Visit note: walking robot kit

The customer is a toy company that sells learning kits to one large retail chain. The chain reopens the price every spring, so the kit must earn its tooling back early and still leave room to give. It sits in the middle of the price range: not a throwaway toy, not a collector's piece. They expect 60,000 kits a year.

They want a construction kit from which a child of eight or older builds a two-legged robot. It walks and dances on a table, has eyes that light up in colours, plays sound, takes orders from a phone, and carries a 10 g obstacle sensor on one hand. Afterwards the child takes it apart and builds something else, so the pieces should offer spare places to attach things.

What they need:
- Built and taken apart without tools. No single connection may need more than 25 N to open.
- It must not come apart when picked up by the head.
- Standing straight, it fits a shelf space 220 mm high, 180 wide and 170 deep, everything included.
- No more than 550 g ready to play.
- One hour of play at an average of 9 W, from a 7.4 V supply on board, as in their other kits.
- It charges from the adapter they already stock: 9.6 V, 2 A, with a 3.5 x 1.35 mm plug.
- Indoor use on a level table. It is sold in Europe as an electric toy, so EN 62115 applies. Children must not be able to reach the cells.

On our side: we are a plastics moulder with a small electronics line. Our moulds take straight-moving slides only, and we have no paint shop, so colours must come out of the mould.

# The design

**What one step costs**

At the mass limit the robot weighs 0.55 kg x 9.81 = 5.4 N. I need the fewest joints that still walk. Hip, knee and ankle bending fore and aft in each leg means six drives, and a knee adds another drive of 36 mm to the height. I take two joints a leg instead: a hip that turns about a vertical axis and an ankle that rolls sideways. The robot tips onto one foot, swivels the other forward and sets it down. A fifth joint sways the upper body, for dancing and to help the weight across.

The hips stand 48 mm apart, so in a straight stance the weight lies 24 mm inside each ankle's axis. Lifting a foot then loads the other ankle with about 5.4 N x 24 mm = 0.13 N m. A moving step may double that; I estimate 0.26 N m. The hips, being vertical, carry the weight on their bearings; I estimate 0.12 N m to swing them and 0.09 N m at the waist.

The foot plate is 84 x 44 mm, set 15 mm outward so that the feet have room to swivel past each other. Its inner edge is therefore only 7 mm inside the ankle's axis, and the weight must move at least 17 mm to stand over it. With the weight some 50 mm above the ankle, a 20 degree lean gives 50 x sin 20 = 17 mm. The waist, with 14 degrees each way, must supply the margin. That is a few millimetres, so one-legged balance is the first thing to test.

**One drive for five joints**

Five equal drives share their moulds and gears, which suits a price that is reopened yearly. The motor is a bought 12 mm can: 15,200 rpm, 2.7 mN m and 1 A at stall. Four spur stages give 39/9 x 50/10 x 35/10 x 27/9 = 227.5 to 1. That makes 67 rpm or 400 degrees a second, and 0.61 N m before losses, about 0.4 N m after four meshes at 90% each.

Heat sets the lasting torque. A quarter of the stall current, 0.25 A, turns 0.5 W into heat in a closed case and holds 0.1 N m. Peak torque covers every joint, but ankles and hips exceed the lasting figure during a step. Whether an hour of walking averages under 0.5 W a drive is still to be worked out; if not, the software must add rests. A pose that needs more than 0.1 N m cannot be held for minutes, and there is no brake.

At 0.4 N m the last mesh carries 0.4 / 0.00675 = 59 N on a tooth 2.4 mm wide of module 0.5. With the tooth's form that is at least 150 MPa, too much for acetal. The wheels are therefore hardened steel, moulded from powder; only the motor's pinion, with 2 N on its teeth, is acetal. The output runs in two bronze bushes about 9 mm apart. One-legged standing tilts a hip's output with up to 0.13 N m, or 14 N on each bush. A potentiometer reads the angle through a floating coupling, so the shaft puts little side load on it.

The case measures 36 x 30 x 30 mm. At each ankle the bracket grips it on both sides: the drive plate in front, a pivot pin behind. Otherwise the 13 mm plate alone would take all the fore-and-aft tipping.

**Connections for a child's hands**

Screws need a tool, so two snap connections do nearly all the building. Split acetal pins join beams and panels. Square 13 mm plates slide into T-slots where torque passes: 0.4 N m puts 44 N on the 9 mm flats of a plate's flanks, which pins in thin walls would take badly. Two sprung bumps in each slot click into the hub.

The pieces follow a 6 mm grid with 4 mm holes, stepped to 5 mm at the ends for the pins' collars and barbs. On a 5 mm grid those steps would break through the beam. On an 8 mm grid the same figure would grow from 199 to 265 mm, over the shelf's height. Ramps on the barbs let pins pull out; I estimate 13 to 19 N for a pin and 20 N for a plate. Pieces on four pins have to be peeled off from one end.

**Head, battery and leads**

The head is the control box, 66 x 66 x 39 mm. The pack could sit behind the hips, but the waist drive fills that space, and in the head it slides out upward for exchange. The price is weight carried high. The head rides on a neck that reaches forward from a saddle over the waist drive. I estimate 0.7 mm of sag there. Two ribs under the neck's heel come to rest on the drive when a child presses the head.

The pack has two lithium cells, 7.5 mm thick and 1,500 mAh, in a welded case held by two locking pins. A foam pad in front takes the cells' swelling. A linear charger at 1 A would shed (9.6 - 7.4) x 1 = 2.2 W inside the closed head, so I use a switching one.

Separate signal leads to every drive would crowd the head. A three-wire bus needs one chain down each leg, through two sockets on each drive. Two stalled motors draw 2 A, the plugs' limit, so each head socket has a resettable fuse that opens at 2 A. The small power switch is good for 0.5 A only and works a transistor on the main board. Leads loop outside the body, with slack at the hips.

**Making it**

At 60,000 kits, injection moulding suits nearly every piece. Structure is ABS, coloured in the material; building pins and drive plates are acetal, which springs and slides; eye covers, light guides and the battery's locking pins are polycarbonate. Straight slides form cross holes and T-slots. Where no slide reaches the inner step of a hole, as in the angle brackets, the face is set back and small ridges keep the distance. The output gear's journal and spindle are ground after hardening, since moulded steel scatters too much for a bearing.

**Putting it together**

We close the drives, head, eyes, sensor, speaker and switch. Each drive's four screws enter from the gear side, so it can be opened for repair. The child pins the feet, slides each leg's drive into its bracket and pushes in the pivot pin. The hip drives join at a central block; waist drive, saddle and arms follow. The upper body goes on from the front, and the leads are plugged into the head last. A worn battery is replaced whole.

**Check against the request**

- Shelf space: met. 199 mm of 220 to the antenna's cap, 163 mm of 180 over arm and sensor, 147 mm of 170 from sensor to switch.
- Mass: 470 g, an estimate, against 550 g; to be weighed.
- No tools: met. Opening force under 25 N: to be tested for single pins, plates and the saddle. Pulled straight, pieces on two pins miss it with at least 2 x 13 = 26 N, a foot block on four with 52 N. Unless peeling proves easier, their barbs need a flatter ramp. The saddle's two plates let go together, which with round hubs would take about 2 x 20 = 40 N. A flat on each hub therefore passes one of its slot's two bumps without a click, and the saddle opens at about 2 x 10 = 20 N, still well above the robot's whole weight of 5.4 N. A click on one side only would also give 20 N, but could bind when pulled in the middle. Pulled at one side, the saddle may still bind, so the test includes that.
- Lifted by the head: the weak place is the waist plate, whose slot opens upward. It carries about half the weight, 2.7 N, against some 20 N; to be tested, together with the saddle.
- Walking with the 10 g sensor: torque is within the peak, an estimated 0.26 against 0.4 N m; balance is to be tested. The sensor draws the weight 10 x 81 / 470 = 1.7 mm away from the right foot.
- One hour at 9 W: met. 7.4 V x 1.5 Ah = 11.1 Wh gives 74 minutes when new, and the hour holds until the cells have lost 19% of that. Cells of 6 mm and 1,200 mAh would save 3 mm of depth in battery case and head, and about 18 g up high, but their 7.4 x 1.2 = 8.9 Wh would miss the hour by a minute even when new.
- Adapter: plug met, charging planned. The socket fits that plug and bears 12 V and 2 A, and charging at 1 A should draw about 8.4 / 9.6 = 0.9 A. The charger's circuit is not in the model yet.
- Eyes, sound and phone: planned. Each eye has eight colour lamps, the chest a 1 W loudspeaker with the radio for the phone on its board. These circuits and the phone's software are not in the model yet.
- Spare places: met, with six plates on the head's back and free pin holes throughout.
- EN 62115: to be tested. The cells are out of reach behind a weld, which a fall must not open.
- No paint: met, every colour is moulded in. Straight slides: the pieces are drawn for them, but we have yet to lay out each mould.
- Cost: not costed. Five drives and their steel gears will dominate it. Unit cost, room to give and tooling payback at 60,000 a year must be worked out before release.

Two more weak spots. The feet can meet long before the ends of the hips' travel: from about 60 degrees inward if the other leg is straight, sooner if both turn in. Only the control software can keep them apart, and that limit is not set yet. And an eye pulled off without holding its brackets may overload them; their bending under 2 x 19 = 38 N has to be worked out.

design.py (build123d, millimetres) builds the pieces and their assembly, and ends with product, the parts list, where each made piece names the folder of its shop programs. Its other words: bodies: what moves as one, the first standing still; joins: how the copies of a body hold; joints: a tree, each at 0 in the pose drawn; couples: gears, screws, belts and cables; cables: drawn only; order: each copy with the way it comes from, and how far; show: about six seconds of the product at work; yearly: how many are made in a year; spec: the ratings, loads, sizes and flows of such a product; drives: what moves each axis; tools: tool points with their payload; balances: it walks, flies, swims or balances. Part 1 of 3:

FILE: design.py
"""Two-legged build of a clip-together robot kit: five bus servos, a control box as its head, two lamp eyes and an infrared sensor."""
import math
from functools import cache

from build123d import *


# ---- The kit's standard faces
GRID = 6
EASE = 0.05  # each face lies this far inside its grid plane
BEAM = GRID - 2 * EASE
HALF = BEAM / 2
HOLE, STEP, STEP_DEEP, STEP_SLOPE = 4, 5, 0.8, 0.2  # pin hole with a step at each end
SEAT = EASE + STEP_DEEP  # from the grid plane to a step's floor
DIMPLE, DIMPLE_AT, DIMPLE_DEEP = 1, 1.7, 1.8  # coring between a beam's holes
PIN, PIN_BORE, COLLAR, BARB, SLIT, PIN_WAIST = 3.94, 2.4, 4.8, 4.6, 1.2, 1  # the slits end 1 from the middle
SQUEEZE, WIDE_SLIT = 0.35, 1.6  # how far a pin's half gives; slit of a pin without a bore
RAMP = (BARB - PIN) / 2  # a barb's back leans by 45 degrees, so that a pin pulls out with 13 to 19 N
SLIT_ROOT, SHORT_SLIT_ROOT, SHORT_WAIST = 1.4, 2.1, 0.8  # shorter legs are thinner at the root
PLATE, PLATE_THICK, PLATE_CORNER = 13, 2, 2  # square slide plate
HUB, HUB_HIGH, HUB_CORE, HUB_FLAT = 7.5, 2, 3.4, 3.3  # a flat this far from the hub's middle passes a detent without a click
GROOVE, GROOVE_AT, DETENT, DETENT_AT = 1.7, 4.2, 1.6, 4.3  # hub grooves and slot detents; the hub pushes each detent 0.2 aside
SLOT_WIDE, SLOT_HIGH, LIP, SLOT_CORNER = 13.7, 2.8, 1.6, 2.2  # T-slot
NECK, NECK_CORNER, RIB, RIB_PLAY = 7.9, 0.5, 0.7, 0.03
RELIEF, RELIEF_SPAN = (5.1, 6.1), (-6.6, 3.1)  # the slit behind a detent runs on toward the mouth, so that its bar strains by 2% at most
CUBE = 3 * GRID
MOUTH = CUBE / 2  # from a slot's mouth to its seat
DRAFT, ROUND_DRAFT, UNDRAFTED = 0.5, 1, 3  # walls deeper than 3 lean by half a degree, round ones by one
HOLE_TAPER = 0.09  # of a pin hole that one mould half forms alone
WALL, LEAD_IN = 1.5, 0.3
TONGUE, DIRECTOR, DIRECTOR_LEAN = 0.5, 0.35, 35  # ultrasonic weld: a tongue that meets a ridge
SOCKET_WIDE, SOCKET_HIGH, SOCKET_DEEP, SOCKET_PITCH, SOCKET_SUNK = 7.9, 4.8, 6, 2, 0.1  # JST PH, side entry
TAIL_SETBACK, TAIL_LONG, TAIL_HOLE = 6.25, 3.4, 0.75  # its solder tails: behind the mouth, under the base, and their holes in a board
PLUG_PROUD, WIRE = 2, 1.2

# ---- Servo: output axis on z, its face at z = 0
SERVO_X, SERVO_HIGH, BAND, COVER_WIDE = (-9, 27), 30, (-24, -6), 21
SERVO_HALF, SERVO_MID, SERVO_WALL = 15, 9, 1.2
BAND_MID = sum(BAND) / 2
SERVO_SCREWS = [(x, y) for x in (-6.5, 19.3) for y in (-7.9, 7.9)]
SERVO_BOSS, SERVO_SPIGOT = 4.6, 3.5
LIFT = 0.25  # running gap under the drive plate's partner
DECK, CHAMBER_X, CHAMBER_HALF = (-11.8, -10.6), (-7.8, 10), 8.3
GEAR_PIN_X, MOTOR_X = 9, 16.2
GEAR_PIN_TOP, GEAR_PIN_LONG, GEAR_PIN_SPARE = -0.7, 14, 0.8  # pressed to this height; the hole under it takes up its 0.5 of length tolerance
MOTOR, MOTOR_FLATS, MOTOR_LONG, MOTOR_SHAFT = 12, 10, 15, 1  # N20 can
ARMATURE, ARMATURE_Z, MOTOR_TAGS_Y = 7, (-11.5, -2), (-4, 4)
STAGES = [(0.3, 9, 39), (0.3, 10, 50), (0.4, 10, 35), (0.5, 9, 27)]  # module, pinion, wheel: 227.5 to 1
LEVELS = [(-10.3, -9.3), (-9.05, -7.75), (-7.5, -5.8), (-5.55, -3.15)]  # each stage's wheel
SHIFT, BACKLASH, PRESSURE_ANGLE = 0.4, 0.1, 20  # in modules
GEAR_PIN, SPINDLE, GEAR_PLAY, END_PLAY, PRESS, GRINDING_STOCK = 1.5, 2, 0.03, 0.1, 0.08, 0.08
CLUSTER_PLAY = 0.06  # of a cluster gear on its axle; its bore stays as moulded and hardened
JOURNAL, BUSH, BUSH_LONG, FLANGE, FLANGE_FLATS, FLANGE_THICK = 5, 8, 3.9, 10, 8.6, 1.5
LOWER_BUSH, LOWER_PRESS, LOWER_BUSH_Z, LOWER_BOSS, LOWER_BOSS_Z = 4, 0.05, (-12.15, -9.15), 6, (-12.9, -9.4)  # the output's second bearing, 9 under the first
SPLINES, SPLINE_WIDE, SPLINE_ROOT, SPLINE_TOP = 8, 0.8, 3.5, 2.2
THREAD, TAP_DRILL, THREAD_DEEP, DRILL_DEEP = 1.6, 1.25, 2.8, 3.6  # M1.6 in the output gear
GEAR_GAP, BEARING_Z, WHEEL_ROOM, KNURL = 0.25, -2.9, 16.1, 0.04
POT, POT_Z, POT_LEGS, POT_TABS = 9, (-23, -18.5), [(-5.3, y) for y in (-2.5, 0, 2.5)], [(0, -5.3), (0, 5.3)]  # it lies on the board
COUPLING, COUPLING_Z, FORK_DEEP, BLADE, BLADE_LONG, NIP = 3, (-18.3, -13.1), 2.2, 1, 1.6, 0.08
SERVO_BOARD, SERVO_SOCKET_Y = 1, 12.4
MOTOR_PADS = [(9.6, -1.5), (9.6, 1.5)]  # where its wires are soldered in
PIVOT, PIVOT_DEEP = 4, 2.6  # second pivot in the bottom cover

# ---- Head: origin at the middle of its lower front edge
HEAD, HEAD_DEEP, HEAD_SPLIT, HEAD_WALL = 66, 39, 27, 2
HEAD_ROWS = [(3, 9, 15), (33, 39), (57, 63)]
HEAD_COLUMNS = (3, 9)
HEAD_SLITS, HEAD_SLIT_WIDE = [(6, 17.6), (30.4, 41.6), (54.4, 63.8)], 2.1
HEAD_PLATES_Y, HEAD_PLATES_X, BACK_PLATES_Z = 12, 24, (9, 33, 57)
HEAD_SCREWS = [(x, z) for x in (-13, 13) for z in (14, 50)]
HEAD_SOCKET_X = HEAD / 2 - SOCKET_SUNK
HEAD_SOCKETS = {1: (32.8, 41, 49.2), -1: (16.6, 24.8, 33, 41.2)}
SWITCH_SOCKET_Z, JACK_AT, LAMP_AT, MAIN_BOARD = 8, (0, 22), (-25, 48.5), 1.6
BATTERY_HALF, BATTERY_Z, BATTERY_DEEP, BATTERY_WALL = 19.45, 9, 21, 1.4
PACK, PACK_THICK, CELL_PAD, CELL_PAD_THICK = (34.6, 53), 15.9, (24, 40), 3  # two flat cells, 7.5 x 34 x 50, and the foam that they swell into
TAB_HALF, TAB_Z, TAB_END, LOCKS = 9.5, 63, 33.5, [(-6, 30.3), (6, 30.3)]
LUGS_X, LUG_Y, CONTACT_Z, CONTACT_PITCH = (-10, 10), (17.3, 20), 40, 3

# ---- Eye: base at z = 0
EYE, EYE_DEEP, EYE_WALL, IRIS, PUPIL = 30, 18, 1.2, 26, 13
EYE_X, EYE_Z, EYE_SOCKET_X = 18, 45, 14.5
HOOK_Z, HOOK_WIDE, SHIELD_THICK, EYE_BOARD = 8.6, 4, 0.3, 1
EYE_BOARD_Z = GRID + SHIELD_THICK + SOCKET_HIGH
DISH_Z, DISH_IN, DISH_OUT, DISH_WALL = (15.4, 16.95), 6, 12, 1
PUPIL_SEAT, PUPIL_LEGS = 13.05, (5.6, 3.2)
EYE_KEY = 2  # a rib in the barrel keeps cover and light guide from turning

# ---- Small modules: two shells that meet at z = 0
SENSOR, SENSOR_HIGH, LENS_Y, FACE = 30, 28.8, 4.5, (12.9, 4.15)
SENSOR_SCREWS = [(x, y) for x in (-11, 11) for y in (-11.2, 11.2)]
DIODE_LEGS_X, DIODE_PITCH = (3, 3.5), 2.54
MODULE_BOARD_Z, MODULE_BOARD, MODULE_FLOOR, TAIL_FLOOR = -2.4, 1, 4.65, -5
SPEAKER, SPEAKER_HIGH, DRIVER, DRIVER_X = 42, 29.6, 20, -5
SPEAKER_PADS = [(3, -6.2), (3, -10.8)]
SWITCH_BOX, SWITCH_BOX_HIGH, SWITCH_HOLES = 34, 20, [(-12, -4), (12, -4)]

# ---- Limbs and trim
WRIST, WRIST_HIGH = 19.5, 12
CHEEK = [(-8, 8.7), (7, 8.7), (25.5, -9.5), (25.5, -21.5), (5.5, -21.5), (-8, -8)]  # about the ankle's axis, x outward
SHIELD_PINS = [(12, -12), (18, -12)]
CHEEK_FACE = -SERVO_HALF - LIFT - GRID
REAR_CHEEK, SHIELD_FACE = (15.4, 18.35), -24.6
FOOT_X, FOOT_TOP, FOOT_SLOT_Z, FOOT_THICK = 15, -36, -28, 3.5
FOOT_HALF, FOOT_Y = 22, (-44, 40)
FOOT_PINS = [(-6, -12), (6, -12), (-12, 12), (12, 12)]
TOE_PINS_Y, TOE_CROSS_Y = (-18, -24), (-30, -36)
CHEEK_HOLES, CHEEK_FILLET = [(k * GRID, -2 * GRID) for k in (1, 2, 3)], 2
PANEL_LONG, PANEL_RADIUS, PANEL_WALL = 54, 20, 1.3
FAIRING_ARC, FAIRING_WALL = [(4.5, -5), (9.3, 5), (11.3, 16.5)], 1.6
SADDLE_HALF, SADDLE_Y, SADDLE_Z = 22, (48, 72.5), (-60, -12)
ROD, ROD_LONG, ROD_RIB, ROD_GRIP = 4, 88, 1.5, 5

# ---- Where things stand in the torso: x to the robot's left, y backward, z up
HIP_X, HIP_Y, HIP_FACE, WAIST_Z = 24, 15, -42, -27
WAIST_FACE = HIP_Y + SERVO_X[1] + LIFT  # the fifth servo sways the upper body
WAIST_MID = WAIST_FACE - BAND_MID
CHEST_Y, CHEST_Z, ANTENNA = -15, -27, (18, 69.5)
POSE = {"left hip": 32, "left ankle": -10.5, "right hip": 3, "right ankle": 29}  # hips about z, ankles about y


# ---- Sketches and features that many pieces share
CUT = Mode.SUBTRACT
PLANES = {"x": (Plane.YZ, 1), "y": (Plane.XZ, -1), "z": (Plane.XY, 1)}


def about(half, centre=0):
    return centre - half, centre + half


def rect(u, v, r=0):
    with BuildSketch() as sketch:
        with Locations((sum(u) / 2, sum(v) / 2)):
            Rectangle(abs(u[1] - u[0]), abs(v[1] - v[0]))
        if r:
            fillet(sketch.vertices(), r)
    return sketch.sketch


def discs(d, *centres):
    with BuildSketch() as sketch:
        with Locations(*(centres or [(0, 0)])):
            Circle(d / 2)
    return sketch.sketch


def outline(points, r=0):
    clockwise = sum(a[0] * b[1] - a[1] * b[0] for a, b in zip(points, points[1:] + points[:1])) < 0
    with BuildSketch() as sketch:
        Polygon(*(points[::-1] if clockwise else points), align=None)
        if r:
            fillet(sketch.vertices(), r)
    return sketch.sketch


def link(a, b, width):
    """A strip with round ends about a and b."""
    with BuildSketch() as sketch:
        SlotCenterPoint((Vector(a) + Vector(b)) / 2, b, width)
    return sketch.sketch


def pad(sketch, axis, start, end, mode=Mode.ADD, draft=None):
    """Extrudes a sketch along x, y or z, with draft from start to end."""
    plane, sense = PLANES[axis]
    depth = abs(end - start)
    if draft is None:
        round_walled = sum(edge.length * (1 if edge.geom_type == GeomType.CIRCLE else -1) for edge in sketch.edges()) > 0
        draft = (ROUND_DRAFT if round_walled else DRAFT) * (depth > UNDRAFTED)
    way = math.copysign(1, (end - start) * sense)
    solids = extrude(sketch, depth, dir=(0, 0, way), mode=Mode.PRIVATE).solids()
    if draft:
        solids = [s.draft([f for f in s.faces() if abs(f.normal_at().Z) < 0.5], Plane((0, 0, 0), z_dir=(0, 0, way)), draft) for s in solids]
    add([plane.offset(start * sense).location * s for s in solids], mode=mode)


def pocket(sketch, axis, mouth, floor, draft=None):
    pad(sketch, axis, mouth, floor, CUT, draft)


def bore(d, axis, start, end, *centres):
    pad(discs(d, *centres), axis, start, end, CUT, 0)


def countersink(d, mouth, way, *centres):
    """The lead-in of a bore that runs along z from its mouth."""
    pocket(discs(d + 2 * LEAD_IN, *centres), "z", mouth, mouth + way * LEAD_IN, 45)


def parted(sketch, axis, low, parting, high):
    """A pad whose draft falls both ways from the mould's parting."""
    pad(sketch, axis, parting, low)
    pad(sketch, axis, parting, high)


def turned(points, mode=Mode.ADD):
    """Revolves (radius, z) points about z."""
    revolve(Plane.XZ * outline(points), Axis.Z, mode=mode)


def point_end(d, end, way):
    """The lead-in of a shaft, spline or pinion on z, which runs from its end along way."""
    turned([(d / 2 - LEAD_IN, end), (d / 2 + 0.1, end), (d / 2 + 0.1, end + way * (LEAD_IN + 0.1))], CUT)


def facing(origin, z, x=None):
    return Plane(origin, x_dir=x, z_dir=z).location


def repeat(feature, places, mode=Mode.ADD):
    with Locations(*places):
        add(feature, mode=mode)


@cache
def pin_hole(long=GRID, far_step=True, taper=0):
    """The kit's pin hole, from a grid plane at z = 0."""
    near = [(0, 0), (STEP / 2, 0), (STEP / 2, SEAT - STEP_SLOPE), (HOLE / 2 + taper, SEAT)]
    far = [(r, long - z) for r, z in near[::-1]] if far_step else [(HOLE / 2, long), (0, long)]
    with BuildPart() as hole:
        turned(near + far)
    return hole.part


def through_holes(centres, z=-GRID / 2, long=GRID):
    repeat(pin_hole(long), [(x, y, z) for x, y in centres], CUT)


def dimples(centres, axis="z"):
    for side in (-1, 1):
        bore(DIMPLE, axis, side * GRID / 2, side * (HALF - DIMPLE_DEEP), *centres)


@cache
def t_slot():
    """The kit's T-slot under a face at z = 0, open toward -y: six ribs set the fit, two sprung detents hold the hub."""
    floor, inner, outer = -LIP - SLOT_HIGH, -HUB_HIGH + RIB_PLAY, -HUB_HIGH - PLATE_THICK - RIB_PLAY
    end, ribs_from = PLATE / 2 + EASE, 0.5 - PLATE / 2
    with BuildPart() as slot:
        pad(rect(about(SLOT_WIDE / 2), (floor, -LIP)), "y", -MOUTH - 1, end)
        fillet(slot.edges().filter_by(Axis.Z).group_by(Axis.Y)[-1], SLOT_CORNER)
        for side in (-1, 1):
            pocket(rect(about(RIB / 2, side * GRID / 2), (floor - 1, outer)), "y", ribs_from, MOUTH, 0)
            pocket(rect((side * NECK / 2, side * (NECK / 2 + RIB)), (inner, 0)), "y", ribs_from, MOUTH, 0)
            pocket(rect((side * (PLATE / 2 + RIB_PLAY), side * MOUTH), about(RIB / 2, -HUB_HIGH - PLATE_THICK / 2)), "y", ribs_from, MOUTH, 0)
        pad(rect(about(NECK / 2), (-MOUTH - 1 - NECK_CORNER, NECK / 2), NECK_CORNER), "z", -HUB_HIGH - 0.2, 0.02)
        pad(outline([(-NECK / 2 - 1.2, -MOUTH - 0.5), (NECK / 2 + 1.2, -MOUTH - 0.5), (NECK / 2 - 0.5, -MOUTH + 1.6), (0.5 - NECK / 2, -MOUTH + 1.6)]), "z", -HUB_HIGH, 0.02)
        bore(DETENT, "z", 0.1 - LIP, 1, (-DETENT_AT, 0), (DETENT_AT, 0))
        for side in (-1, 1):
            pad(rect((side * RELIEF[0], side * RELIEF[1]), RELIEF_SPAN, 0.45), "z", -HUB_HIGH, 0.02)
    return slot.part


GROOVES = [(GROOVE_AT, 0), (-GROOVE_AT, 0), (0, GROOVE_AT), (0, -GROOVE_AT)]


@cache
def slide_plate(four_ways=True, flat=False):
    """The kit's square plate on its hub, over a face at z = 0. Four grooves are cored through the plate; two are formed by the mould's halves. A hub with a flat clicks past one of a slot's two detents only."""
    top = HUB_HIGH + PLATE_THICK
    with BuildPart() as plate:
        pad(discs(HUB), "z", -0.4, HUB_HIGH + 0.3)
        bore(GROOVE, "z", 0, top, *GROOVES[:2])
        if flat:
            pocket(rect((HUB_FLAT, HUB), about(HUB)), "z", 0, top, 0)
        parted(rect(about(PLATE / 2), (HUB_HIGH, top)), "x", -PLATE / 2, 0, PLATE / 2)
        pad(rect(about(PLATE / 2), about(PLATE / 2), PLATE_CORNER), "z", -1, top, Mode.INTERSECT, 0)
        if four_ways:
            bore(GROOVE, "z", 0, top, *GROOVES)
            bore(HUB_CORE, "z", 0.6, top)
    return plate.part


def tray(u, v, r, depth, wall, floor, axis="z", rim=0, tongue=True):
    """One shell of a welded box. A tongue on one shell's rim lies in a rebate of the other; the ridge on the rebate's floor is drawn as moulded, and melts into the tongue."""
    inset = lambda by: rect((u[0] + by, u[1] - by), (v[0] + by, v[1] - by), max(r - by, 0.4))
    way = math.copysign(1, depth)
    pad(inset(0), axis, rim, rim + depth)
    if tongue:
        pad(inset(wall / 2 + EASE), axis, rim, rim - way * TONGUE)
    else:
        foot, crest, flank = rim + way * TONGUE, rim + way * (TONGUE - DIRECTOR), DIRECTOR * math.tan(math.radians(DIRECTOR_LEAN))
        pocket(inset(wall / 2), axis, rim, foot)
        pad(inset(wall / 2 + 2 * EASE), axis, foot, crest, draft=DIRECTOR_LEAN)
        pocket(inset(wall - EASE - flank), axis, crest, foot, DIRECTOR_LEAN)
    pocket(inset(wall), axis, rim - way, rim + depth - way * floor)


def contacts(ways):
    return [(k - (ways - 1) / 2) * SOCKET_PITCH for k in range(ways)]


def tails(mouth, way, ways=3):
    """Where the solder tails of a socket whose mouth looks along way pass through its board."""
    return [(mouth[0] - way[0] * TAIL_SETBACK - way[1] * step, mouth[1] - way[1] * TAIL_SETBACK + way[0] * step) for step in contacts(ways)]


def tooth_ring(module, teeth, shift):
    """Involute spur teeth, one of them on +x."""
    angle = math.radians(PRESSURE_ANGLE)
    pitch = module * teeth / 2
    base, root, tip = pitch * math.cos(angle), pitch - module * (1.25 - shift), pitch + module * ((0.85 if shift > 0 else 1) + shift)
    involute = lambda a: math.tan(a) - a
    half = lambda r: (math.pi / 2 + 2 * shift * math.tan(angle) - BACKLASH) / teeth + involute(angle) - involute(math.acos(min(1, base / r)))
    spot = lambda r, a: Vector(r * math.cos(a), r * math.sin(a))
    foot, turn, edges = max(base, root), 2 * math.pi / teeth, []
    for middle in (k * turn for k in range(teeth)):
        for side in (-1, 1):
            edges.append(Edge.make_three_point_arc(*(spot(r, middle + side * half(r)) for r in (foot, (foot + tip) / 2, tip))))
            if foot > root:
                edges.append(Edge.make_line(*(spot(r, middle + side * half(foot)) for r in (root, foot))))
        edges.append(Edge.make_line(spot(tip, middle - half(tip)), spot(tip, middle + half(tip))))
        edges.append(Edge.make_line(spot(root, middle + half(foot)), spot(root, middle + turn - half(foot))))
    return Face(Wire(edges))


def pinion(stage):
    return tooth_ring(STAGES[stage][0], STAGES[stage][1], SHIFT)


def wheel(stage):
    return tooth_ring(STAGES[stage][0], STAGES[stage][2], -SHIFT)


# ---- Pins and beams
def pin_end(long):
    """(radius, z) from the collar to the barbed tip."""
    shoulder = long - SEAT
    return [(COLLAR / 2, 0.6), (PIN / 2, SEAT - 0.05), (PIN / 2, shoulder), (BARB / 2, shoulder + RAMP), (BARB / 2, long - 0.4), (PIN / 2, long - EASE), (PIN_BORE / 2, long - EASE)]


def slit(root, tip, at_root=SLIT_ROOT, at_tip=SLIT):
    pocket(outline([(-at_root / 2, root), (at_root / 2, root), (at_tip / 2, tip), (-at_tip / 2, tip)]), "y", -GRID, GRID, 0)


def ease_barbs(start, end):
    """The barbs run out toward the slit, so that the squeezed halves pass the hole."""
    with BuildSketch() as beyond:
        Circle(GRID)
        SlotCenterToCenter(2 * SQUEEZE, PIN, mode=CUT)
    pocket(beyond.sketch, "z", start, end, 0)


def split_pin(up, down):
    """Each end has one barb: of three pieces on a long pin, the outer two hold the middle one."""
    roots, wide = ((-PIN_WAIST, up - GRID + PIN_WAIST), SLIT_ROOT) if down == GRID else ((PIN_WAIST, PIN_WAIST + SHORT_WAIST), SHORT_SLIT_ROOT)
    with BuildPart() as pin:
        turned(pin_end(up) + [(r, -z) for r, z in pin_end(down)[::-1]])
        slit(roots[0], -down, wide)
        slit(roots[1], up, wide)
        ease_barbs(2 * PIN_WAIST, up)
        ease_barbs(-down, -PIN_WAIST)
    return pin.part


def make_pin():
    return split_pin(GRID, GRID)


def make_long_pin():
    return split_pin(2 * GRID, GRID)


def make_short_pin():
    return split_pin(GRID, GRID / 2)


def row(count):
    return [(k - (count - 1) / 2) * GRID for k in range(count)]


def straight_beam(holes):
    with BuildPart() as beam:
        parted(link((row(holes)[0], 0), (row(holes)[-1], 0), BEAM), "z", -HALF, 0, HALF)
        through_holes([(x, 0) for x in row(holes)])
        dimples([(x, y) for x in row(holes - 1) for y in about(DIMPLE_AT)])
    return beam.part


def make_beam_3():
    return straight_beam(3)


def make_beam_5():
    return straight_beam(5)


def make_beam_9():
    return straight_beam(9)


OVAL_HALF, OVAL_STEP_DEEP, CORING_HALF, CORING_WEB = 4.4, 0.5, 2, 1.2  # in the bent beam's slanted part


def make_bent_beam():
    leg = [(0, -k * GRID) for k in range(7)]
    top = [(CUBE + k * GRID, CUBE) for k in range(3)]
    slant, long = Rot(0, 0, 45), math.hypot(CUBE, CUBE)
    oval = [(x, 0) for x in about(OVAL_HALF, long / 2)]
    with BuildSketch() as coring:
        for span in ((0, oval[0][0]), (oval[1][0], long)):
            add(rect(span, about(CORING_HALF)))
        add(discs(BEAM, (0, 0), *oval, (long, 0)), mode=CUT)
        fillet(coring.vertices(), 0.25)
    with BuildPart() as beam:
        for a, b in ((leg[-1], leg[0]), (leg[0], top[0]), (top[0], top[-1])):
            pad(link(a, b, BEAM), "z", -HALF, HALF, draft=0)
        through_holes(leg + top)
        pocket(slant * link(*oval, HOLE), "z", -HALF, HALF, 0)
        for side in (-1, 1):
            pocket(slant * link(*oval, STEP), "z", side * HALF, side * (HALF - OVAL_STEP_DEEP))
            pocket(slant * coring.sketch, "z", side * HALF, side * CORING_WEB / 2)
        dimples([(x, y - GRID / 2) for _, y in leg[:-1] for x in about(DIMPLE_AT)] + [(x + GRID / 2, y) for x, _ in top[:-1] for y in about(DIMPLE_AT, CUBE)])
    return beam.part


def make_angle_bracket():
    """Three holes in the long leg, two in the short one. Ridges stand in for the inner steps, which no slide can reach."""
    inner = GRID / 2 - SEAT
    with BuildPart() as bracket:
        pad(outline([(-HALF, -HALF), (CUBE, -HALF), (CUBE, inner), (inner, inner), (inner, 2 * GRID), (-HALF, 2 * GRID)]), "z", -HALF, HALF, draft=0)
        fillet(bracket.edges().filter_by(Axis.Z).sort_by_distance((-GRID, -GRID, 0))[0], 2)
        pad(discs(BEAM, (CUBE, 0)), "y", -HALF, inner, draft=0)
        pad(discs(BEAM, (2 * GRID, 0)), "x", -HALF, inner, draft=0)
        for along in (1.5 * GRID, 2.5 * GRID):
            pad(rect(about(0.5, along), (0, HALF)), "z", -HALF, HALF, draft=0)
        pad(rect((0, HALF), about(0.5, 1.5 * GRID)), "z", -HALF, HALF, draft=0)
        pad(rect((0, HALF), (0, HALF)), "z", -HALF, HALF, draft=0)
        repeat(pin_hole(GRID, False), [facing((k * GRID, -GRID / 2, 0), (0, 1, 0)) for k in (1, 2, 3)] + [facing((-GRID / 2, k * GRID, 0), (1, 0, 0)) for k in (1, 2)], CUT)
        for side in (-1, 1):
            pocket(rect((-1.6, 2), (-1.6, 2), 0.4), "z", side * HALF, side * 0.6)
        bore(DIMPLE, "y", -HALF, DIMPLE_DEEP - HALF, *[(x * GRID, z) for x in (1.5, 2.5) for z in about(DIMPLE_AT)])
        bore(DIMPLE, "x", -HALF, DIMPLE_DEEP - HALF, *[(1.5 * GRID, z) for z in about(DIMPLE_AT)])
    return bracket.part


def make_toe_beam():
    """Two upright holes at the heel end, two cross holes at the tip."""
    with BuildPart() as beam:
        pad(link((0, TOE_PINS_Y[0]), (0, TOE_PINS_Y[1]), BEAM), "z", -HALF, HALF, draft=0)
        pad(rect(about(HALF), (TOE_PINS_Y[1], TOE_CROSS_Y[0])), "z", -HALF, HALF, draft=0)
        pad(link((TOE_CROSS_Y[0], 0), (TOE_CROSS_Y[1], 0), BEAM), "x", -HALF, HALF, draft=0)
        through_holes([(0, y) for y in TOE_PINS_Y])
        repeat(pin_hole(), [facing((-GRID / 2, y, 0), (1, 0, 0)) for y in TOE_CROSS_Y], CUT)
        dimples([(x, sum(TOE_PINS_Y) / 2) for x in about(DIMPLE_AT)])
    return beam.part


FRAME_X, FRAME_Y = 3 * GRID, 2.5 * GRID  # middle lines of the back frame's bars


def make_back_frame():
    with BuildPart() as frame:
        pad(rect(about(FRAME_X + HALF), about(FRAME_Y + HALF), 0.8), "z", -HALF, HALF, draft=0)
        pocket(rect(about(FRAME_X - HALF), about(FRAME_Y - HALF), 3), "z", -HALF, HALF, 0)
        through_holes([(x, y) for x in row(5) for y in about(FRAME_Y)] + [(x, y) for x in about(FRAME_X) for y in row(2)])
        for x in about(FRAME_X):
            for side in (-1, 1):  # an end hole in each corner, with a window for the pin's barb
                repeat(pin_hole(GRID, False), [facing((x, side * (FRAME_Y + GRID / 2), 0), (0, -side, 0))], CUT)
                pocket(rect(about(COLLAR / 2, x), (side * (FRAME_Y - GRID / 2 + SEAT), side * (FRAME_Y - GRID / 2 - 0.2))), "z", -HALF, HALF, 0)
        for face in (-1, 1):
            bore(3.4, "z", face * HALF, face * 0.6, *[(x, y) for x in about(FRAME_X) for y in about(8.6)])
    return frame.part


# ---- Slide-jointed blocks
ARM_SLOT = facing((0, 0, 0), (0, 0, -1), (0, 1, 0))
HIP_SLOT = facing((0, MOUTH, MOUTH), (0, 1, 0), (0, 0, -1))
ELBOW_SLOT = facing((0, MOUTH, MOUTH), (0, 1, 0), (1, 0, 0))
WRIST_SLOT = Rot(0, 180, 0)
TOP_PLATE, BOTTOM_PLATE = Pos(0, 0, CUBE), Rot(180, 0, 0)
ELBOW_CORING, ELBOW_CORE_Z = [rect(about(2, x), (-1, 3.2), 0.5) for x in (-5.3, 0, 5.3)], -2.6


def cube():
    """An 18 mm block on z = 0, parted across x, with its four upright edges rounded."""
    with BuildPart() as block:
        parted(rect(about(MOUTH - EASE), (EASE, CUBE - EASE)), "x", EASE - MOUTH, 0, MOUTH - EASE)
        fillet([e for e in block.edges().filter_by(Axis.Z) if abs(e.center().X) > 1], WALL)
    return block.part


def hollow(z):
    """Two pockets from -x with a rib between them."""
    for side in (-1, 1):
        pocket(rect((side * 0.6, side * (MOUTH - 1.7)), z, 0.6), "x", -MOUTH, MOUTH - 1.7)


def make_arm_block():
    with BuildPart() as block:
        add(cube())
        hollow((GRID, CUBE - 1.7))
        repeat(t_slot(), [ARM_SLOT], CUT)
        repeat(slide_plate(), [TOP_PLATE])
    return block.part


def make_forearm():
    with BuildPart() as block:
        add(cube())
        hollow((1.7, CUBE - 1.7))
        repeat(slide_plate(), [TOP_PLATE, BOTTOM_PLATE])
    return block.part


def make_hip_block():
    """Joins the hip servos; the waist servo's plate drops into its slot."""
    with BuildPart() as block:
        add(cube())
        pocket(rect((1.7 - MOUTH, MOUTH - GRID), (1.7, CUBE - 1.7), 0.6), "x", -MOUTH, MOUTH - 1.7)
        repeat(t_slot(), [HIP_SLOT], CUT)
        repeat(slide_plate(), [TOP_PLATE, BOTTOM_PLATE])
    return block.part


def make_elbow():
    edge = MOUTH - EASE
    with BuildPart() as elbow:
        parted(outline([(-edge, EASE), (edge, EASE), (edge, CUBE - EASE), (0, CUBE - EASE), (0, 3), (-edge, 3)], 0.6), "x", -edge, 0, edge)
        repeat(t_slot(), [ELBOW_SLOT], CUT)
        for coring in ELBOW_CORING:  # leaves four ribs under the slot
            pocket(coring, "z", CUBE, 3.2)
        repeat(slide_plate(False), [BOTTOM_PLATE])
        bore(HUB_CORE, "z", GRID, ELBOW_CORE_Z)
    return elbow.part


WRIST_HOLES = [(0, 0), (GRID, 0), (-GRID, 0), (0, GRID), (0, -GRID)]
WRIST_ROOM, WRIST_ROOM_HALF, WRIST_ROOM_X = (LIP + SLOT_HIGH - 0.3, GRID + SEAT), 2.45, (3.55, 6.4)  # for the pins' barbs


def make_wrist():
    room, half = WRIST_ROOM, WRIST_ROOM_HALF
    with BuildSketch() as coring:  # all but the rim and a wall round each hole
        Circle(WRIST / 2 - 1.1)
        add(discs(GRID + 0.3, *WRIST_HOLES), mode=CUT)
        fillet(coring.vertices(), 0.4)
    with BuildPart() as wrist:
        parted(discs(WRIST), "z", EASE, GRID, WRIST_HIGH - EASE)
        repeat(t_slot(), [WRIST_SLOT], CUT)
        repeat(pin_hole(GRID, False, HOLE_TAPER), [facing((x, y, WRIST_HIGH), (0, 0, -1)) for x, y in WRIST_HOLES], CUT)
        pocket(rect(about(half), room), "y", -WRIST / 2, GRID + 2.3, 0)
        for side in (-1, 1):
            pocket(rect([side * x for x in WRIST_ROOM_X], room), "y", -WRIST / 2, half, 0)
            pocket(rect(about(half), (room[0] + 0.8, room[1])), "x", side * WRIST / 2, side * GRID, 0)
        pocket(coring.sketch, "z", WRIST_HIGH, WRIST_HIGH - 3.9)
    return wrist.part


# ---- Chest
def panel_section(wall=0):
    """An arc over the two end holes, in y and z; with a wall, the room behind it."""
    upper, lower, r = Vector(0, GRID), Vector(-GRID, -GRID), HALF - wall
    chord = upper - lower
    centre = (upper + lower) / 2 + Vector(chord.Y, -chord.X).normalized() * math.sqrt((PANEL_RADIUS - HALF) ** 2 - chord.length ** 2 / 4)
    touch = [p + (p - centre).normalized() * r for p in (upper, lower)]
    back, lean = HALF + wall, 0.08  # the flat faces lean from the parting, through the upper hole
    rear = [(back, -GRID - r - lean * 1.5), (back, GRID + r + lean)] if wall else [(0, -GRID - r - lean), (back, -GRID - r), (back, GRID + r - lean)]
    with BuildSketch() as section:
        with BuildLine():
            RadiusArc(upper + (0, r), touch[0], -r)
            RadiusArc(touch[0], touch[1], wall - PANEL_RADIUS)
            RadiusArc(touch[1], lower - (0, r), -r)
            Polyline(lower - (0, r), *rear, upper + (0, r))
        make_face()
    return section.sketch


PANEL_END = PANEL_LONG / 2 - GRID + SEAT
PANEL_HOLES = [(0, GRID), (0, -GRID), (-GRID, -GRID)]
PANEL_CORING = [(-7.2, -2.9), (-5.6, 1.4), (-3, 4.6), (-2.6, 2.6), (1.7, 2.6), (1.7, -2.9)]


def make_chest_panel():
    end, edge, front_holes = PANEL_LONG / 2 - EASE, -GRID - HALF, [(x, GRID) for x in about(CUBE)]
    with BuildPart() as panel:
        pad(panel_section(), "x", -end, end, draft=0)
        with BuildPart(mode=CUT):
            pad(panel_section(PANEL_WALL), "x", -PANEL_END, PANEL_END, draft=0)
            pad(rect(about(PANEL_END), about(CUBE)), "y", GRID, -2 * GRID, Mode.INTERSECT)
            pocket(discs(8, *front_holes), "y", -2 * GRID, -2)
            pocket(discs(BEAM, *front_holes), "y", -2, HALF)
            pocket(rect(about(MOUTH), (-CUBE, -1.5 * GRID + GRID / 2 - SEAT)), "y", -2 * GRID, -HALF)
        pad(rect(about(MOUTH), (edge, -GRID - 1.5)), "y", -GRID, edge)  # square shoulder against the belt
        pad(discs(BEAM, *front_holes), "y", -HALF, -1, draft=ROUND_DRAFT)
        pocket(discs(GRID + 0.2, *front_holes), "y", -2 * GRID, -HALF)
        repeat(pin_hole(), [facing((x, -GRID / 2, z), (0, 1, 0)) for x, z in front_holes], CUT)
        for side in (-1, 1):
            repeat(pin_hole(GRID, False), [facing((side * PANEL_LONG / 2, y, z), (-side, 0, 0)) for y, z in PANEL_HOLES], CUT)
            pocket(outline(PANEL_CORING, 0.3), "x", side * end, side * (PANEL_END + 1.2))
            for z in about(GRID):  # rooms for the pins' barbs
                pocket(rect((side * (PANEL_END + 0.1), side * (PANEL_END - 1.1)), about(STEP / 2, z)), "y", HALF, 0, 1.5)
                bore(COLLAR, "x", side * PANEL_END, side * (PANEL_END - 1), (0, z))
            repeat(pin_hole(GRID / 2, False), [(side * GRID, -GRID, -1.5 * GRID)], CUT)
            pocket(link((side * GRID, -GRID), (side * GRID, -HALF), COLLAR), "z", -GRID - SEAT, 0.2 - GRID)
    return panel.part


def under_fairing(inset=0):
    """In x and y: all that lies inside the fairing's outer face."""
    arc = [(x - inset, y) for x, y in FAIRING_ARC]
    with BuildSketch() as plan:
        with BuildLine():
            ThreePointArc(*arc)
            Polyline(arc[2], (arc[2][0], 40), (-40, 40), (-40, -40), (arc[0][0], -40), arc[0])
        make_face()
    return plan.sketch


def make_left_fairing():
    """Origin on the bent beam's face, at the upper pin."""
    front, rear, low, top = FAIRING_ARC[0][1], FAIRING_ARC[2][1], -15, 27
    with BuildSketch() as side:
        with BuildLine():
            Polyline((front, 16.5), (front, low), (rear - 2, low), (rear - 2, 0), (rear, 4), (rear, 18), (rear - 2, 20), (rear - 2, top), (9.5, top))
            ThreePointArc((9.5, top), (2, 20.3), (front, 16.5))
        make_face()
    with BuildPart() as fairing:
        pad(side.sketch, "x", 0, 2 * GRID, draft=0)
        pad(under_fairing(FAIRING_WALL), "z", low, top, CUT, 0)
        pad(rect((-4.2, 8.6), (-10.4, 4.4), 4), "x", 2 * GRID, 4.6)
        pad(rect((-4, rear - 2.6), (low + 0.2, low + 1.8)), "x", 2 * GRID, EASE)
        pad(rect((-4.4, -3), (low + 0.4, -9.6)), "x", 2 * GRID, EASE)
        pad(rect((rear - 4.4, rear - 3), (low + 0.4, top - 1)), "x", 2 * GRID, GRID)
        pad(under_fairing(), "z", low, top, Mode.INTERSECT, 0)
        for z in (0, -GRID):
            pad(discs(GRID + 0.2, (0, z)), "x", 5, EASE)
        pocket(rect((-3.9, 7.6), (-9.7, 3.7), 3.5), "x", 2 * GRID, GRID - EASE, 6)
        repeat(pin_hole(), [facing((0, 0, z), (1, 0, 0)) for z in (0, -GRID)], CUT)
    return fairing.part


def mirrored(left):
    with BuildPart() as right:
        mirror(left, about=Plane.YZ)
    return right.part


def make_right_fairing():
    return mirrored(make_left_fairing())


# ---- Backpack
SADDLE_WINDOW_Y, SADDLE_WINDOW_Z = SADDLE_Y[1] - GRID - 0.7, (-32, WAIST_Z + 3.2)
NECK_SLOT, NECK_END, LEAD_SLOT_TOP = Pos(0, HEAD_PLATES_Y, 0), 54, -30.5
HEEL_Y, HEEL_Z = 44, SADDLE_Z[1] - 1.7  # the roof's ribs run forward under the neck's heel and stand on the servo's gear cover


def make_saddle():
    """Slides over the waist servo and carries the head on its neck."""
    (front, rear), (low, top), inner = SADDLE_Y, SADDLE_Z, SADDLE_HALF - 1.6
    with BuildPart() as saddle:
        parted(outline([(-SADDLE_HALF, low), (-SADDLE_HALF, top - EASE), (SADDLE_HALF, top - EASE), (SADDLE_HALF, low), (inner, low), (inner, top - 2), (-inner, top - 2), (-inner, low)], 0.5), "y", front, WAIST_MID, rear - EASE)
        for side in (-1, 1):
            across = (side * (SERVO_HALF + EASE), side * (inner + 0.6))
            parted(rect(across, about(HALF, WAIST_Z)), "y", WAIST_MID - 4, WAIST_MID, rear - EASE)
            pocket(discs(3, (side * FRAME_X, WAIST_Z)), "y", WAIST_MID - 4, SADDLE_WINDOW_Y - 1.5)
            parted(rect(across, about(0.75, -50)), "y", front + 1, WAIST_MID, rear - 1)
            parted(rect(about(0.75, side * GRID), (top - 1, WAIST_Z - SERVO_X[0] + 0.1)), "y", HEEL_Y + 0.3, WAIST_MID, rear - 1)
            repeat(slide_plate(False, True), [facing((side * SERVO_HALF, WAIST_MID, WAIST_Z), (-side, 0, 0), (0, side, 0))])  # one flat behind, one in front: the two clicks balance about the middle
            repeat(pin_hole(GRID, False, HOLE_TAPER), [facing((side * FRAME_X, rear, WAIST_Z), (0, -1, 0))], CUT)
            pocket(rect((SADDLE_WINDOW_Y, rear - GRID + SEAT), SADDLE_WINDOW_Z), "x", side * SADDLE_HALF, side * (SERVO_HALF - 1), 0)
            pocket(rect((SADDLE_WINDOW_Y, rear), (low, LEAD_SLOT_TOP)), "x", side * SADDLE_HALF, side * SERVO_HALF, 0)  # open below, so that it comes down astride the servo's lead
        pad(rect((ANTENNA[0] - HALF, inner + 0.6), (top - 1, top - GRID + SEAT + 0.1)), "y", WAIST_MID, ANTENNA[1] - HALF)
        repeat(pin_hole(GRID, False), [facing((ANTENNA[0], ANTENNA[1] - GRID, top), (0, 0, -1))], CUT)
        nose = HEAD_PLATES_Y - MOUTH
        parted(outline([(nose, -EASE), (36, -EASE), (NECK_END, top - 0.5), (NECK_END, top - 1.8), (HEEL_Y, HEEL_Z), (40, -8), (nose + CUBE, -8), (nose + CUBE - 2, -GRID), (nose, -GRID)]), "x", -MOUTH, 0, MOUTH)
        for side in (-1, 1):
            pocket(outline([(nose + CUBE, -1.8), (35.5, -1.8), (47, -9.8), (47, -12), (45, -12), (41, -6.3), (nose + CUBE, -6.3)], 0.5), "x", side * MOUTH, side * 0.8)
        repeat(t_slot(), [NECK_SLOT], CUT)
    return saddle.part


def make_antenna_rod():
    with BuildPart() as rod:
        pad(rect(about(ROD), about(ROD_RIB / 2)), "z", 0, ROD_LONG, draft=0)
        pad(rect(about(ROD_RIB / 2), about(ROD)), "z", 0, ROD_LONG, draft=0)
        turned([(0, 0), (ROD / 2 - 0.4, 0), (ROD / 2, 0.4), (ROD / 2, ROD_LONG - 0.4), (ROD / 2 - 0.4, ROD_LONG), (0, ROD_LONG)], Mode.INTERSECT)
    return rod.part


ROD_BORE = ROD - 0.08  # press fit on the rod's four ribs


def make_rod_holder():
    with BuildPart() as holder:
        turned([(r, -z) for r, z in pin_end(GRID)] + [(PIN_BORE / 2, GRID - ROD_GRIP), (ROD_BORE / 2, GRID - ROD_GRIP), (ROD_BORE / 2, GRID), (HALF, GRID), (HALF, EASE), (COLLAR / 2, EASE)])
        slit(-PIN_WAIST, -GRID)
        ease_barbs(-GRID, -PIN_WAIST)
    return holder.part


CAP_EYE = 9


def make_rod_cap():
    with BuildPart() as cap:
        pad(discs(BEAM - 0.1), "z", 0, CAP_EYE, draft=0)
        pad(discs(BEAM + 0.1, (0, CAP_EYE)), "x", -HALF, HALF, draft=0)
        repeat(pin_hole(), [facing((-GRID / 2, 0, CAP_EYE), (1, 0, 0))], CUT)
        bore(ROD_BORE, "z", 0, ROD_GRIP)
    return cap.part


# ---- Ankle and foot, x outward
BRACKET_BASE, BRACKET_SIDES = (-21.8, -18), (-8.3, 25.8)
BRACKET_SLOTS = [facing((0, CHEEK_FACE + GRID, 0), (0, 1, 0), (1, 0, 0)), facing((FOOT_X, 0, FOOT_SLOT_Z), (0, 0, -1), (-1, 0, 0))]
DETENT_WINDOWS = [((side * (DETENT_AT - DETENT / 2 - EASE), side * RELIEF[1]), (-NECK / 2, -RELIEF_SPAN[0])) for side in (-1, 1)]  # let a slide form the detents


def cheek_recess():
    """In the rear cheek's inner face, from its row of holes up to its edge."""
    (first, z), (last, _) = CHEEK_HOLES[0], CHEEK_HOLES[-1]
    with BuildSketch() as recess:
        add(rect((first - STEP / 2, last + STEP / 2), (z, MOUTH)))
        add(discs(STEP, *CHEEK_HOLES))
    return recess.sketch


def make_left_bracket():
    """Origin on the ankle's axis, in the middle of the servo."""
    face, inside, slot_face = CHEEK_FACE + EASE, CHEEK_FACE + GRID - SEAT, CHEEK_FACE + GRID
    (low, floor), (near, far) = BRACKET_BASE, BRACKET_SIDES
    with BuildSketch() as blend:  # between the fork's floor and its rear cheek
        add(rect((REAR_CHEEK[0] - CHEEK_FILLET, REAR_CHEEK[0]), (floor - 0.5, floor + CHEEK_FILLET - 0.1)))
        add(discs(2 * CHEEK_FILLET, (REAR_CHEEK[0] - CHEEK_FILLET, floor + CHEEK_FILLET - 0.1)), mode=CUT)
    with BuildPart() as bracket:
        pad(outline(CHEEK, 1.5), "y", inside, face)
        pad(outline([(near, MOUTH), (MOUTH, MOUTH), (MOUTH, floor - 1), (2.7, floor - 1), (near + 1, -MOUTH), (near, -MOUTH)]), "y", slot_face - EASE, face)
        pad(outline(CHEEK, 3), "y", *REAR_CHEEK)
        parted(outline([(2.3, floor - 0.9), (2.3, floor), (far, floor), (far, low), (5.2, low)]), "y", face, 0, REAR_CHEEK[1])
        parted(rect(about(MOUTH, FOOT_X), (FOOT_SLOT_Z + EASE, low + 1)), "y", -MOUTH, 0, MOUTH)
        pocket(rect(about(GRID + 1, FOOT_X), about(GRID + 1), 1), "z", floor, low - 0.8)
        repeat(t_slot(), BRACKET_SLOTS, CUT)
        for window in DETENT_WINDOWS:
            pocket(rect(*window), "y", face, slot_face - HUB_HIGH - 1, 0)
        pocket(outline([(-3.6, -9.5), (7.6, -9.5), (7.6, -17), (3.9, -17)], 0.6), "y", face, inside - 1.2)
        pocket(outline([(9.4, 3.4), (9.4, -7.8), (21, -7.8)], 0.6), "y", face, inside - 1.2)
        repeat(pin_hole(GRID, False, HOLE_TAPER), [facing((x, CHEEK_FACE, z), (0, 1, 0)) for x, z in SHIELD_PINS], CUT)
        pad(blend.sketch, "x", 3, far - 0.5, draft=0)
        pocket(cheek_recess(), "y", REAR_CHEEK[0], REAR_CHEEK[0] + STEP_DEEP)
        bore(HOLE, "y", *REAR_CHEEK, *CHEEK_HOLES, (0, 0))
    return bracket.part


def make_right_bracket():
    return mirrored(make_left_bracket())


PIVOT_HEAD, NAIL_GROOVE, PIVOT_SLIT_ROOT = -3.2, (-2, -0.8), -1.6


def make_pivot_pin():
    """Snaps into the rear cheek, and its tip turns in the servo's bottom cover. A finger nail in its groove pulls it out with 13 N."""
    grip, tip, journal = REAR_CHEEK[1] - REAR_CHEEK[0], REAR_CHEEK[1] - SERVO_HALF + PIVOT_DEEP - 0.3, PIVOT / 2 - 0.1
    head = [(0, PIVOT_HEAD), (HALF, PIVOT_HEAD), (HALF, NAIL_GROOVE[0]), (PIN / 2, NAIL_GROOVE[0]), (PIN / 2, NAIL_GROOVE[1]), (HALF, NAIL_GROOVE[1]), (HALF, 0)]
    with BuildPart() as pin:
        turned(head + [(PIN / 2, 0), (PIN / 2, grip), (BARB / 2, grip + RAMP), (BARB / 2, grip + RAMP + 0.15), (journal, grip + 1.1), (journal, tip - LEAD_IN), (journal - LEAD_IN, tip), (0, tip)])
        slit(PIVOT_SLIT_ROOT, tip, WIDE_SLIT, WIDE_SLIT)
        ease_barbs(PIN_WAIST, tip)
    return pin.part


SHIELD_LINES = [[(-8.5, -6), (-3.5, -6), (4.5, -14), (4.5, -21)], [(10, -22), (11, -18.5), (21.5, -18.5), (22.5, -22)], [(7, 9.5), (7, 2.5), (15.5, -6), (23, -6)]]


def make_left_shield():
    with BuildPart() as shield:
        pad(outline(CHEEK, 2), "y", CHEEK_FACE - EASE, SHIELD_FACE)
        chamfer(shield.faces().sort_by(Axis.Y)[0].edges(), 0.2)
        pocket(link(*SHIELD_PINS, 9.6), "y", SHIELD_FACE, CHEEK_FACE - GRID / 2 + SEAT, 50)
        repeat(pin_hole(GRID / 2, False), [facing((x, CHEEK_FACE, z), (0, -1, 0)) for x, z in SHIELD_PINS], CUT)
        for line in SHIELD_LINES:
            for a, b in zip(line, line[1:]):
                pocket(link(a, b, 0.5), "y", SHIELD_FACE, SHIELD_FACE + 0.3)
    return shield.part


def make_right_shield():
    return mirrored(make_left_shield())


FOOT_BLOCK_TOP, FOOT_HUB_Z = GRID - SEAT, FOOT_SLOT_Z - FOOT_TOP
FOOT_END_HOLES, FOOT_SIDE_HOLES = [(x, y, 0) for x in row(5) for y in about(2 * GRID)], [(x, y, 0) for x in about(2 * GRID) for y in row(3)]

def make_foot_block():
    half = 2 * GRID + HALF
    with BuildPart() as block:
        pad(rect(about(half + 0.1), about(half), 2.5), "z", EASE, FOOT_BLOCK_TOP, draft=0)
        pad(discs(PLATE), "z", FOOT_BLOCK_TOP, FOOT_HUB_Z - EASE)
        repeat(slide_plate(False), [(0, 0, FOOT_HUB_Z)])
        repeat(pin_hole(GRID, False), FOOT_END_HOLES, CUT)
        repeat(pin_hole(GRID, False, HOLE_TAPER), FOOT_SIDE_HOLES, CUT)
        for x in about(4.5):
            for y in about(4.5):
                pocket(rect(about(3.9, x), about(3.9, y), 0.8), "z", 0, FOOT_BLOCK_TOP - WALL)
        pocket(discs(HUB_CORE + 0.6), "z", 0, FOOT_HUB_Z + HUB_HIGH)
    return block.part


FOOT_HOLES = [(x, k * GRID) for x in row(3) for k in range(-4, 3)] + [(x, k * GRID) for x in about(2 * GRID) for k in (-6, -3, -2, -1, 0, 1, 2)]


def make_left_foot():
    """Origin on its top face, under the block's middle."""
    toe, heel = FOOT_Y
    notches = [Pos(x, y) * Rot(0, 0, turn) for y, turn in ((toe, 0), (heel, 180)) for x in about(9.5)]
    notches += [Pos(FOOT_HALF, y) * Rot(0, 0, 90) for y in (-30, 24)] + [Pos(-FOOT_HALF, y) * Rot(0, 0, -90) for y in (-22, 16)]
    with BuildPart() as notch:
        pad(rect(about(2.4), (-1, 5), 0.3), "z", 0, -1.3, draft=10)
        pad(rect(about(1.6), (1.6, 3.8), 0.3), "z", -1, 0.9 - FOOT_THICK)
    with BuildPart() as foot:
        pad(rect(about(FOOT_HALF), FOOT_Y, 3.5), "z", -FOOT_THICK, -1.3)
        pad(rect(about(FOOT_HALF - 0.6), (toe + 0.6, heel - 0.6), 2.9), "z", -1.3, -EASE, draft=30)
        through_holes(FOOT_HOLES, -GRID / 2, GRID / 2)
        bore(STEP, "z", -FOOT_THICK, -GRID / 2, *FOOT_HOLES)
        repeat(notch.part, notches, CUT)
    return foot.part


def make_right_foot():
    return mirrored(make_left_foot())


# ---- Servo
SERVO_SIDE_SLOTS = [facing((x, side * SERVO_HALF, BAND_MID), (0, side, 0), (0, 0, side * way)) for side in (-1, 1) for x, way in ((0, 1), (2 * SERVO_MID, -1))]
SERVO_REAR_SLOT = facing((SERVO_X[1], 0, BAND_MID), (1, 0, 0), (0, -1, 0))
SERVO_SIDE_HOLES = [(x, z) for x in about(GRID / 2, SERVO_MID) for z in about(GRID, BAND_MID)]
COVER_ROOM = (CHAMBER_X[0], MOTOR_X + MOTOR_FLATS / 2 + 0.2)
GEAR_PIN_FLOOR = GEAR_PIN_TOP - GEAR_PIN_LONG - GEAR_PIN_SPARE
GEAR_PIN_TAPER = -13.3  # the hole is straight down to here; under it, its draft grips the pin's end by 0.02
SERVO_TAILS = [at for side in (-1, 1) for at in tails((SERVO_MID, side * SERVO_SOCKET_Y), (0, side))]
# windows in the band's faces, where the barbs of short pins open
BARB_WINDOWS = [(about(STEP / 2 + 0.1, x), (side * (SERVO_HALF - GRID / 2 + SEAT), side * (SERVO_HALF - GRID / 2 - 0.6))) for x in about(GRID / 2, SERVO_MID) for side in (-1, 1)]
BARB_WINDOW_DEEP = 5.5


def flange(play=0):
    with BuildSketch() as section:
        Circle((FLANGE + play) / 2)
        Rectangle(FLANGE_FLATS + play, 2 * FLANGE, mode=Mode.INTERSECT)
    return section.sketch


def make_gear_cover():
    rear, roof = SERVO_X[1], -SERVO_WALL
    with BuildPart() as cover:
        pad(rect(SERVO_X, about(COVER_WIDE / 2), 2), "z", BAND[1], 0)
        pocket(rect(COVER_ROOM, about(COVER_WIDE / 2 - SERVO_WALL), 1), "z", BAND[1], roof)
        pad(discs(SERVO_BOSS, *SERVO_SCREWS), "z", roof, BAND[1])
        pad(discs(SERVO_SPIGOT, *SERVO_SCREWS), "z", BAND[1], BAND[1] - 0.5)
        pad(discs(BUSH + 2), "z", roof, -BUSH_LONG)
        pad(discs(FLANGE + 2), "z", roof, BEARING_Z)
        pad(link((0, 0), (GEAR_PIN_X, 0), 3.6), "z", roof, BEARING_Z)
        bore(BUSH, "z", 0, -BUSH_LONG)
        pocket(flange(0.15), "z", 0, -FLANGE_THICK)
        countersink(BUSH, -FLANGE_THICK, -1)
        bore(GEAR_PIN + GEAR_PLAY, "z", BEARING_Z, GEAR_PIN_TOP + 0.15, (GEAR_PIN_X, 0))
        countersink(GEAR_PIN + GEAR_PLAY, BEARING_Z, 1, (GEAR_PIN_X, 0))
        bore(1.6, "z", 0, BAND[1] - 1, *SERVO_SCREWS)
        bore(2.9, "z", 0, roof, *SERVO_SCREWS)
        pocket(rect((rear - LIP - SLOT_HIGH, rear - LIP), about(SLOT_WIDE / 2 + EASE), 0.5), "z", 0, BAND[1])  # way to the rear T-slot
        pocket(rect((rear - 2, rear + 1), about(NECK / 2 + 0.15)), "z", 0, BAND[1])
        pocket(rect((11, 16), about(4), 1), "z", 0, -0.2)  # seat for the address label
    return cover.part


def motor_section(play=0):
    with BuildSketch() as section:
        Circle(MOTOR / 2 + play)
        Rectangle(MOTOR_FLATS + 2 * play, 2 * MOTOR, mode=Mode.INTERSECT)
    return section.sketch


def make_middle_case():
    low, top = BAND
    chamber = rect(CHAMBER_X, about(CHAMBER_HALF), 1)
    with BuildPart() as case:
        parted(rect(SERVO_X, about(SERVO_HALF), 0.6), "z", low, BAND_MID, top)
        pocket(rect(COVER_ROOM, about(CHAMBER_HALF), 1), "z", top, DECK[1])
        pocket(discs(WHEEL_ROOM), "z", top, DECK[1], DRAFT)  # round the second gear's wheel
        pocket(chamber, "z", low, DECK[0])
        pocket(rect((CHAMBER_X[0], 13.4), about(COVER_WIDE / 2 - SERVO_WALL), 1), "z", low, low + SERVO_BOARD + EASE)
        pad(discs(SERVO_BOSS, *SERVO_SCREWS), "z", DECK[1], top)
        pad(discs(SERVO_BOSS + 0.4, *SERVO_SCREWS[:2]), "z", DECK[0], low)
        pocket(Pos(MOTOR_X, 0) * motor_section(0.16), "z", low, DECK[0])
        pocket(Pos(MOTOR_X, 0) * motor_section(0.16 + LEAD_IN), "z", low, low + LEAD_IN + 0.05, 45)
        pocket(discs(2.6, (13.4, -8), (13.4, 8)), "z", low, DECK[0])
        for x, y in SERVO_TAILS:
            if x > CHAMBER_X[1]:  # room for the sockets' tails
                pocket(rect((CHAMBER_X[1] - 0.5, x + 0.8), about(0.8, y)), "z", low, low + TAIL_LONG + 0.6)
        pad(discs(LOWER_BOSS, (-0.3, 0)), "z", DECK[1], LOWER_BOSS_Z[1])  # set off, to clear the first gear
        pad(discs(LOWER_BOSS), "z", DECK[0], LOWER_BOSS_Z[0])
        bore(SPINDLE + 0.6, "z", *LOWER_BOSS_Z)
        bore(LOWER_BUSH - LOWER_PRESS, "z", LOWER_BOSS_Z[1], LOWER_BUSH_Z[0])
        countersink(LOWER_BUSH - LOWER_PRESS, LOWER_BOSS_Z[1], -1)
        pad(rect((GEAR_PIN_X - 1.8, CHAMBER_X[1] + 0.5), about(1.8), 0.5), "z", DECK[0], GEAR_PIN_FLOOR - 0.8)
        pad(discs(3.2, (GEAR_PIN_X, 0)), "z", DECK[1], LEVELS[0][0] - END_PLAY)
        bore(GEAR_PIN, "z", LEVELS[0][0], GEAR_PIN_TAPER, (GEAR_PIN_X, 0))
        pocket(discs(GEAR_PIN, (GEAR_PIN_X, 0)), "z", GEAR_PIN_TAPER, GEAR_PIN_FLOOR, DRAFT)
        countersink(GEAR_PIN, LEVELS[0][0] - END_PLAY, -1, (GEAR_PIN_X, 0))
        bore(4.1, "z", *DECK, (MOTOR_X, 0))
        for face, way, d in ((top, -1, 1.75), (low, 1, 2.1)):
            pocket(discs(d, *SERVO_SCREWS), "z", face, DECK[0])
            bore(SERVO_SPIGOT + 0.1, "z", face, face + way * 0.55, *SERVO_SCREWS)
            for window in BARB_WINDOWS:
                pocket(rect(*window), "z", face, face + way * BARB_WINDOW_DEEP)
        repeat(t_slot(), SERVO_SIDE_SLOTS + [SERVO_REAR_SLOT], CUT)
        repeat(pin_hole(GRID / 2, False), [facing((x, side * SERVO_HALF, z), (0, -side, 0)) for side in (-1, 1) for x, z in SERVO_SIDE_HOLES], CUT)
    return case.part


def make_bottom_cover():
    top, low = BAND[0], -SERVO_HIGH
    floor = top - SOCKET_HIGH - EASE
    with BuildPart() as cover:
        pad(rect(SERVO_X, about(COVER_WIDE / 2), 2), "z", top, low)
        pad(rect(about(5.2, SERVO_MID), about(SERVO_SOCKET_Y + 0.1), 0.5), "z", top, low + 0.1)
        pocket(rect((CHAMBER_X[0], SERVO_X[1] - SERVO_WALL), about(COVER_WIDE / 2 - SERVO_WALL), 1), "z", top, floor)
        pocket(rect(about(SOCKET_WIDE / 2 + 0.1, SERVO_MID), about(SERVO_HALF)), "z", top, floor)
        pad(discs(SERVO_BOSS, *SERVO_SCREWS), "z", floor, top)
        pad(discs(SERVO_SPIGOT, *SERVO_SCREWS), "z", top, top + 0.5)
        bore(1.1, "z", top + 0.5, floor, *SERVO_SCREWS)
        bore(2.6, "z", low, low + 0.4, *SERVO_SCREWS)
        pad(discs(PIVOT + 2.2), "z", floor, low + PIVOT_DEEP + 1)
        bore(PIVOT, "z", low, low + PIVOT_DEEP)
        bore(STEP, "z", low, low + STEP_DEEP)
        pad(rect(about(0.6, MOTOR_X), about(2)), "z", floor, DECK[0] - MOTOR_LONG - EASE)  # holds the motor up
        pad(rect((CHAMBER_X[0] - 0.3, CHAMBER_X[0] + 1), about(1.5)), "z", floor, top)  # holds the board up
    return cover.part


def spline(play=0):
    with BuildSketch() as section:
        Circle((SPLINE_ROOT + play) / 2)
        with PolarLocations(JOURNAL / 4, SPLINES):
            Rectangle(JOURNAL / 2, SPLINE_WIDE + play)
        Circle((JOURNAL - 0.1 + play) / 2, mode=Mode.INTERSECT)
    return section.sketch


PLATE_SCREW_Z = SPLINE_TOP + 0.7


def make_drive_plate():
    under = LIFT + HUB_HIGH
    top = under + PLATE_THICK
    with BuildPart() as plate:
        pad(discs(HUB), "z", END_PLAY, under)
        pad(rect(about(PLATE / 2), about(PLATE / 2), PLATE_CORNER), "z", under, top)
        chamfer(plate.faces().sort_by(Axis.Z)[-1].edges(), 0.3)
        bore(GROOVE, "z", 0, under, *GROOVES)
        pocket(spline(0.04), "z", 0, SPLINE_TOP)
        countersink(SPLINE_ROOT, END_PLAY, 1)
        bore(THREAD + 0.2, "z", 0, top)
        bore(HUB_CORE, "z", PLATE_SCREW_Z, top)
        for (x, y), corners in zip(GROOVES, (3, 4, 5, 12)):  # four symbols tell its four positions
            pocket(outline([(x + 1.3 * math.cos(2 * math.pi * k / corners), y + 1.3 * math.sin(2 * math.pi * k / corners)) for k in range(corners)]), "z", top, top - 0.3)
    return plate.part


def blade(shoulder, tip, across):
    """Two flats on a shaft's end, which a fork of the coupling grips."""
    for side in (-1, 1):
        beside = (side * BLADE / 2, side * SPINDLE)
        pocket(rect(*((beside, about(SPINDLE)) if across == "x" else (about(SPINDLE), beside))), "z", tip, shoulder)


def fork_slot(mouth, way):
    """Flared at the mouth; its throat is narrower than a blade."""
    throat = (BLADE - NIP) / 2
    flank = [(throat + LEAD_IN, 0), (throat, 0.4), (throat, 0.7), (BLADE / 2 + 0.1, 1), (BLADE / 2 + 0.1, FORK_DEEP)]
    return outline([(side * u, mouth + way * deep) for side in (-1, 1) for u, deep in flank[::side]])
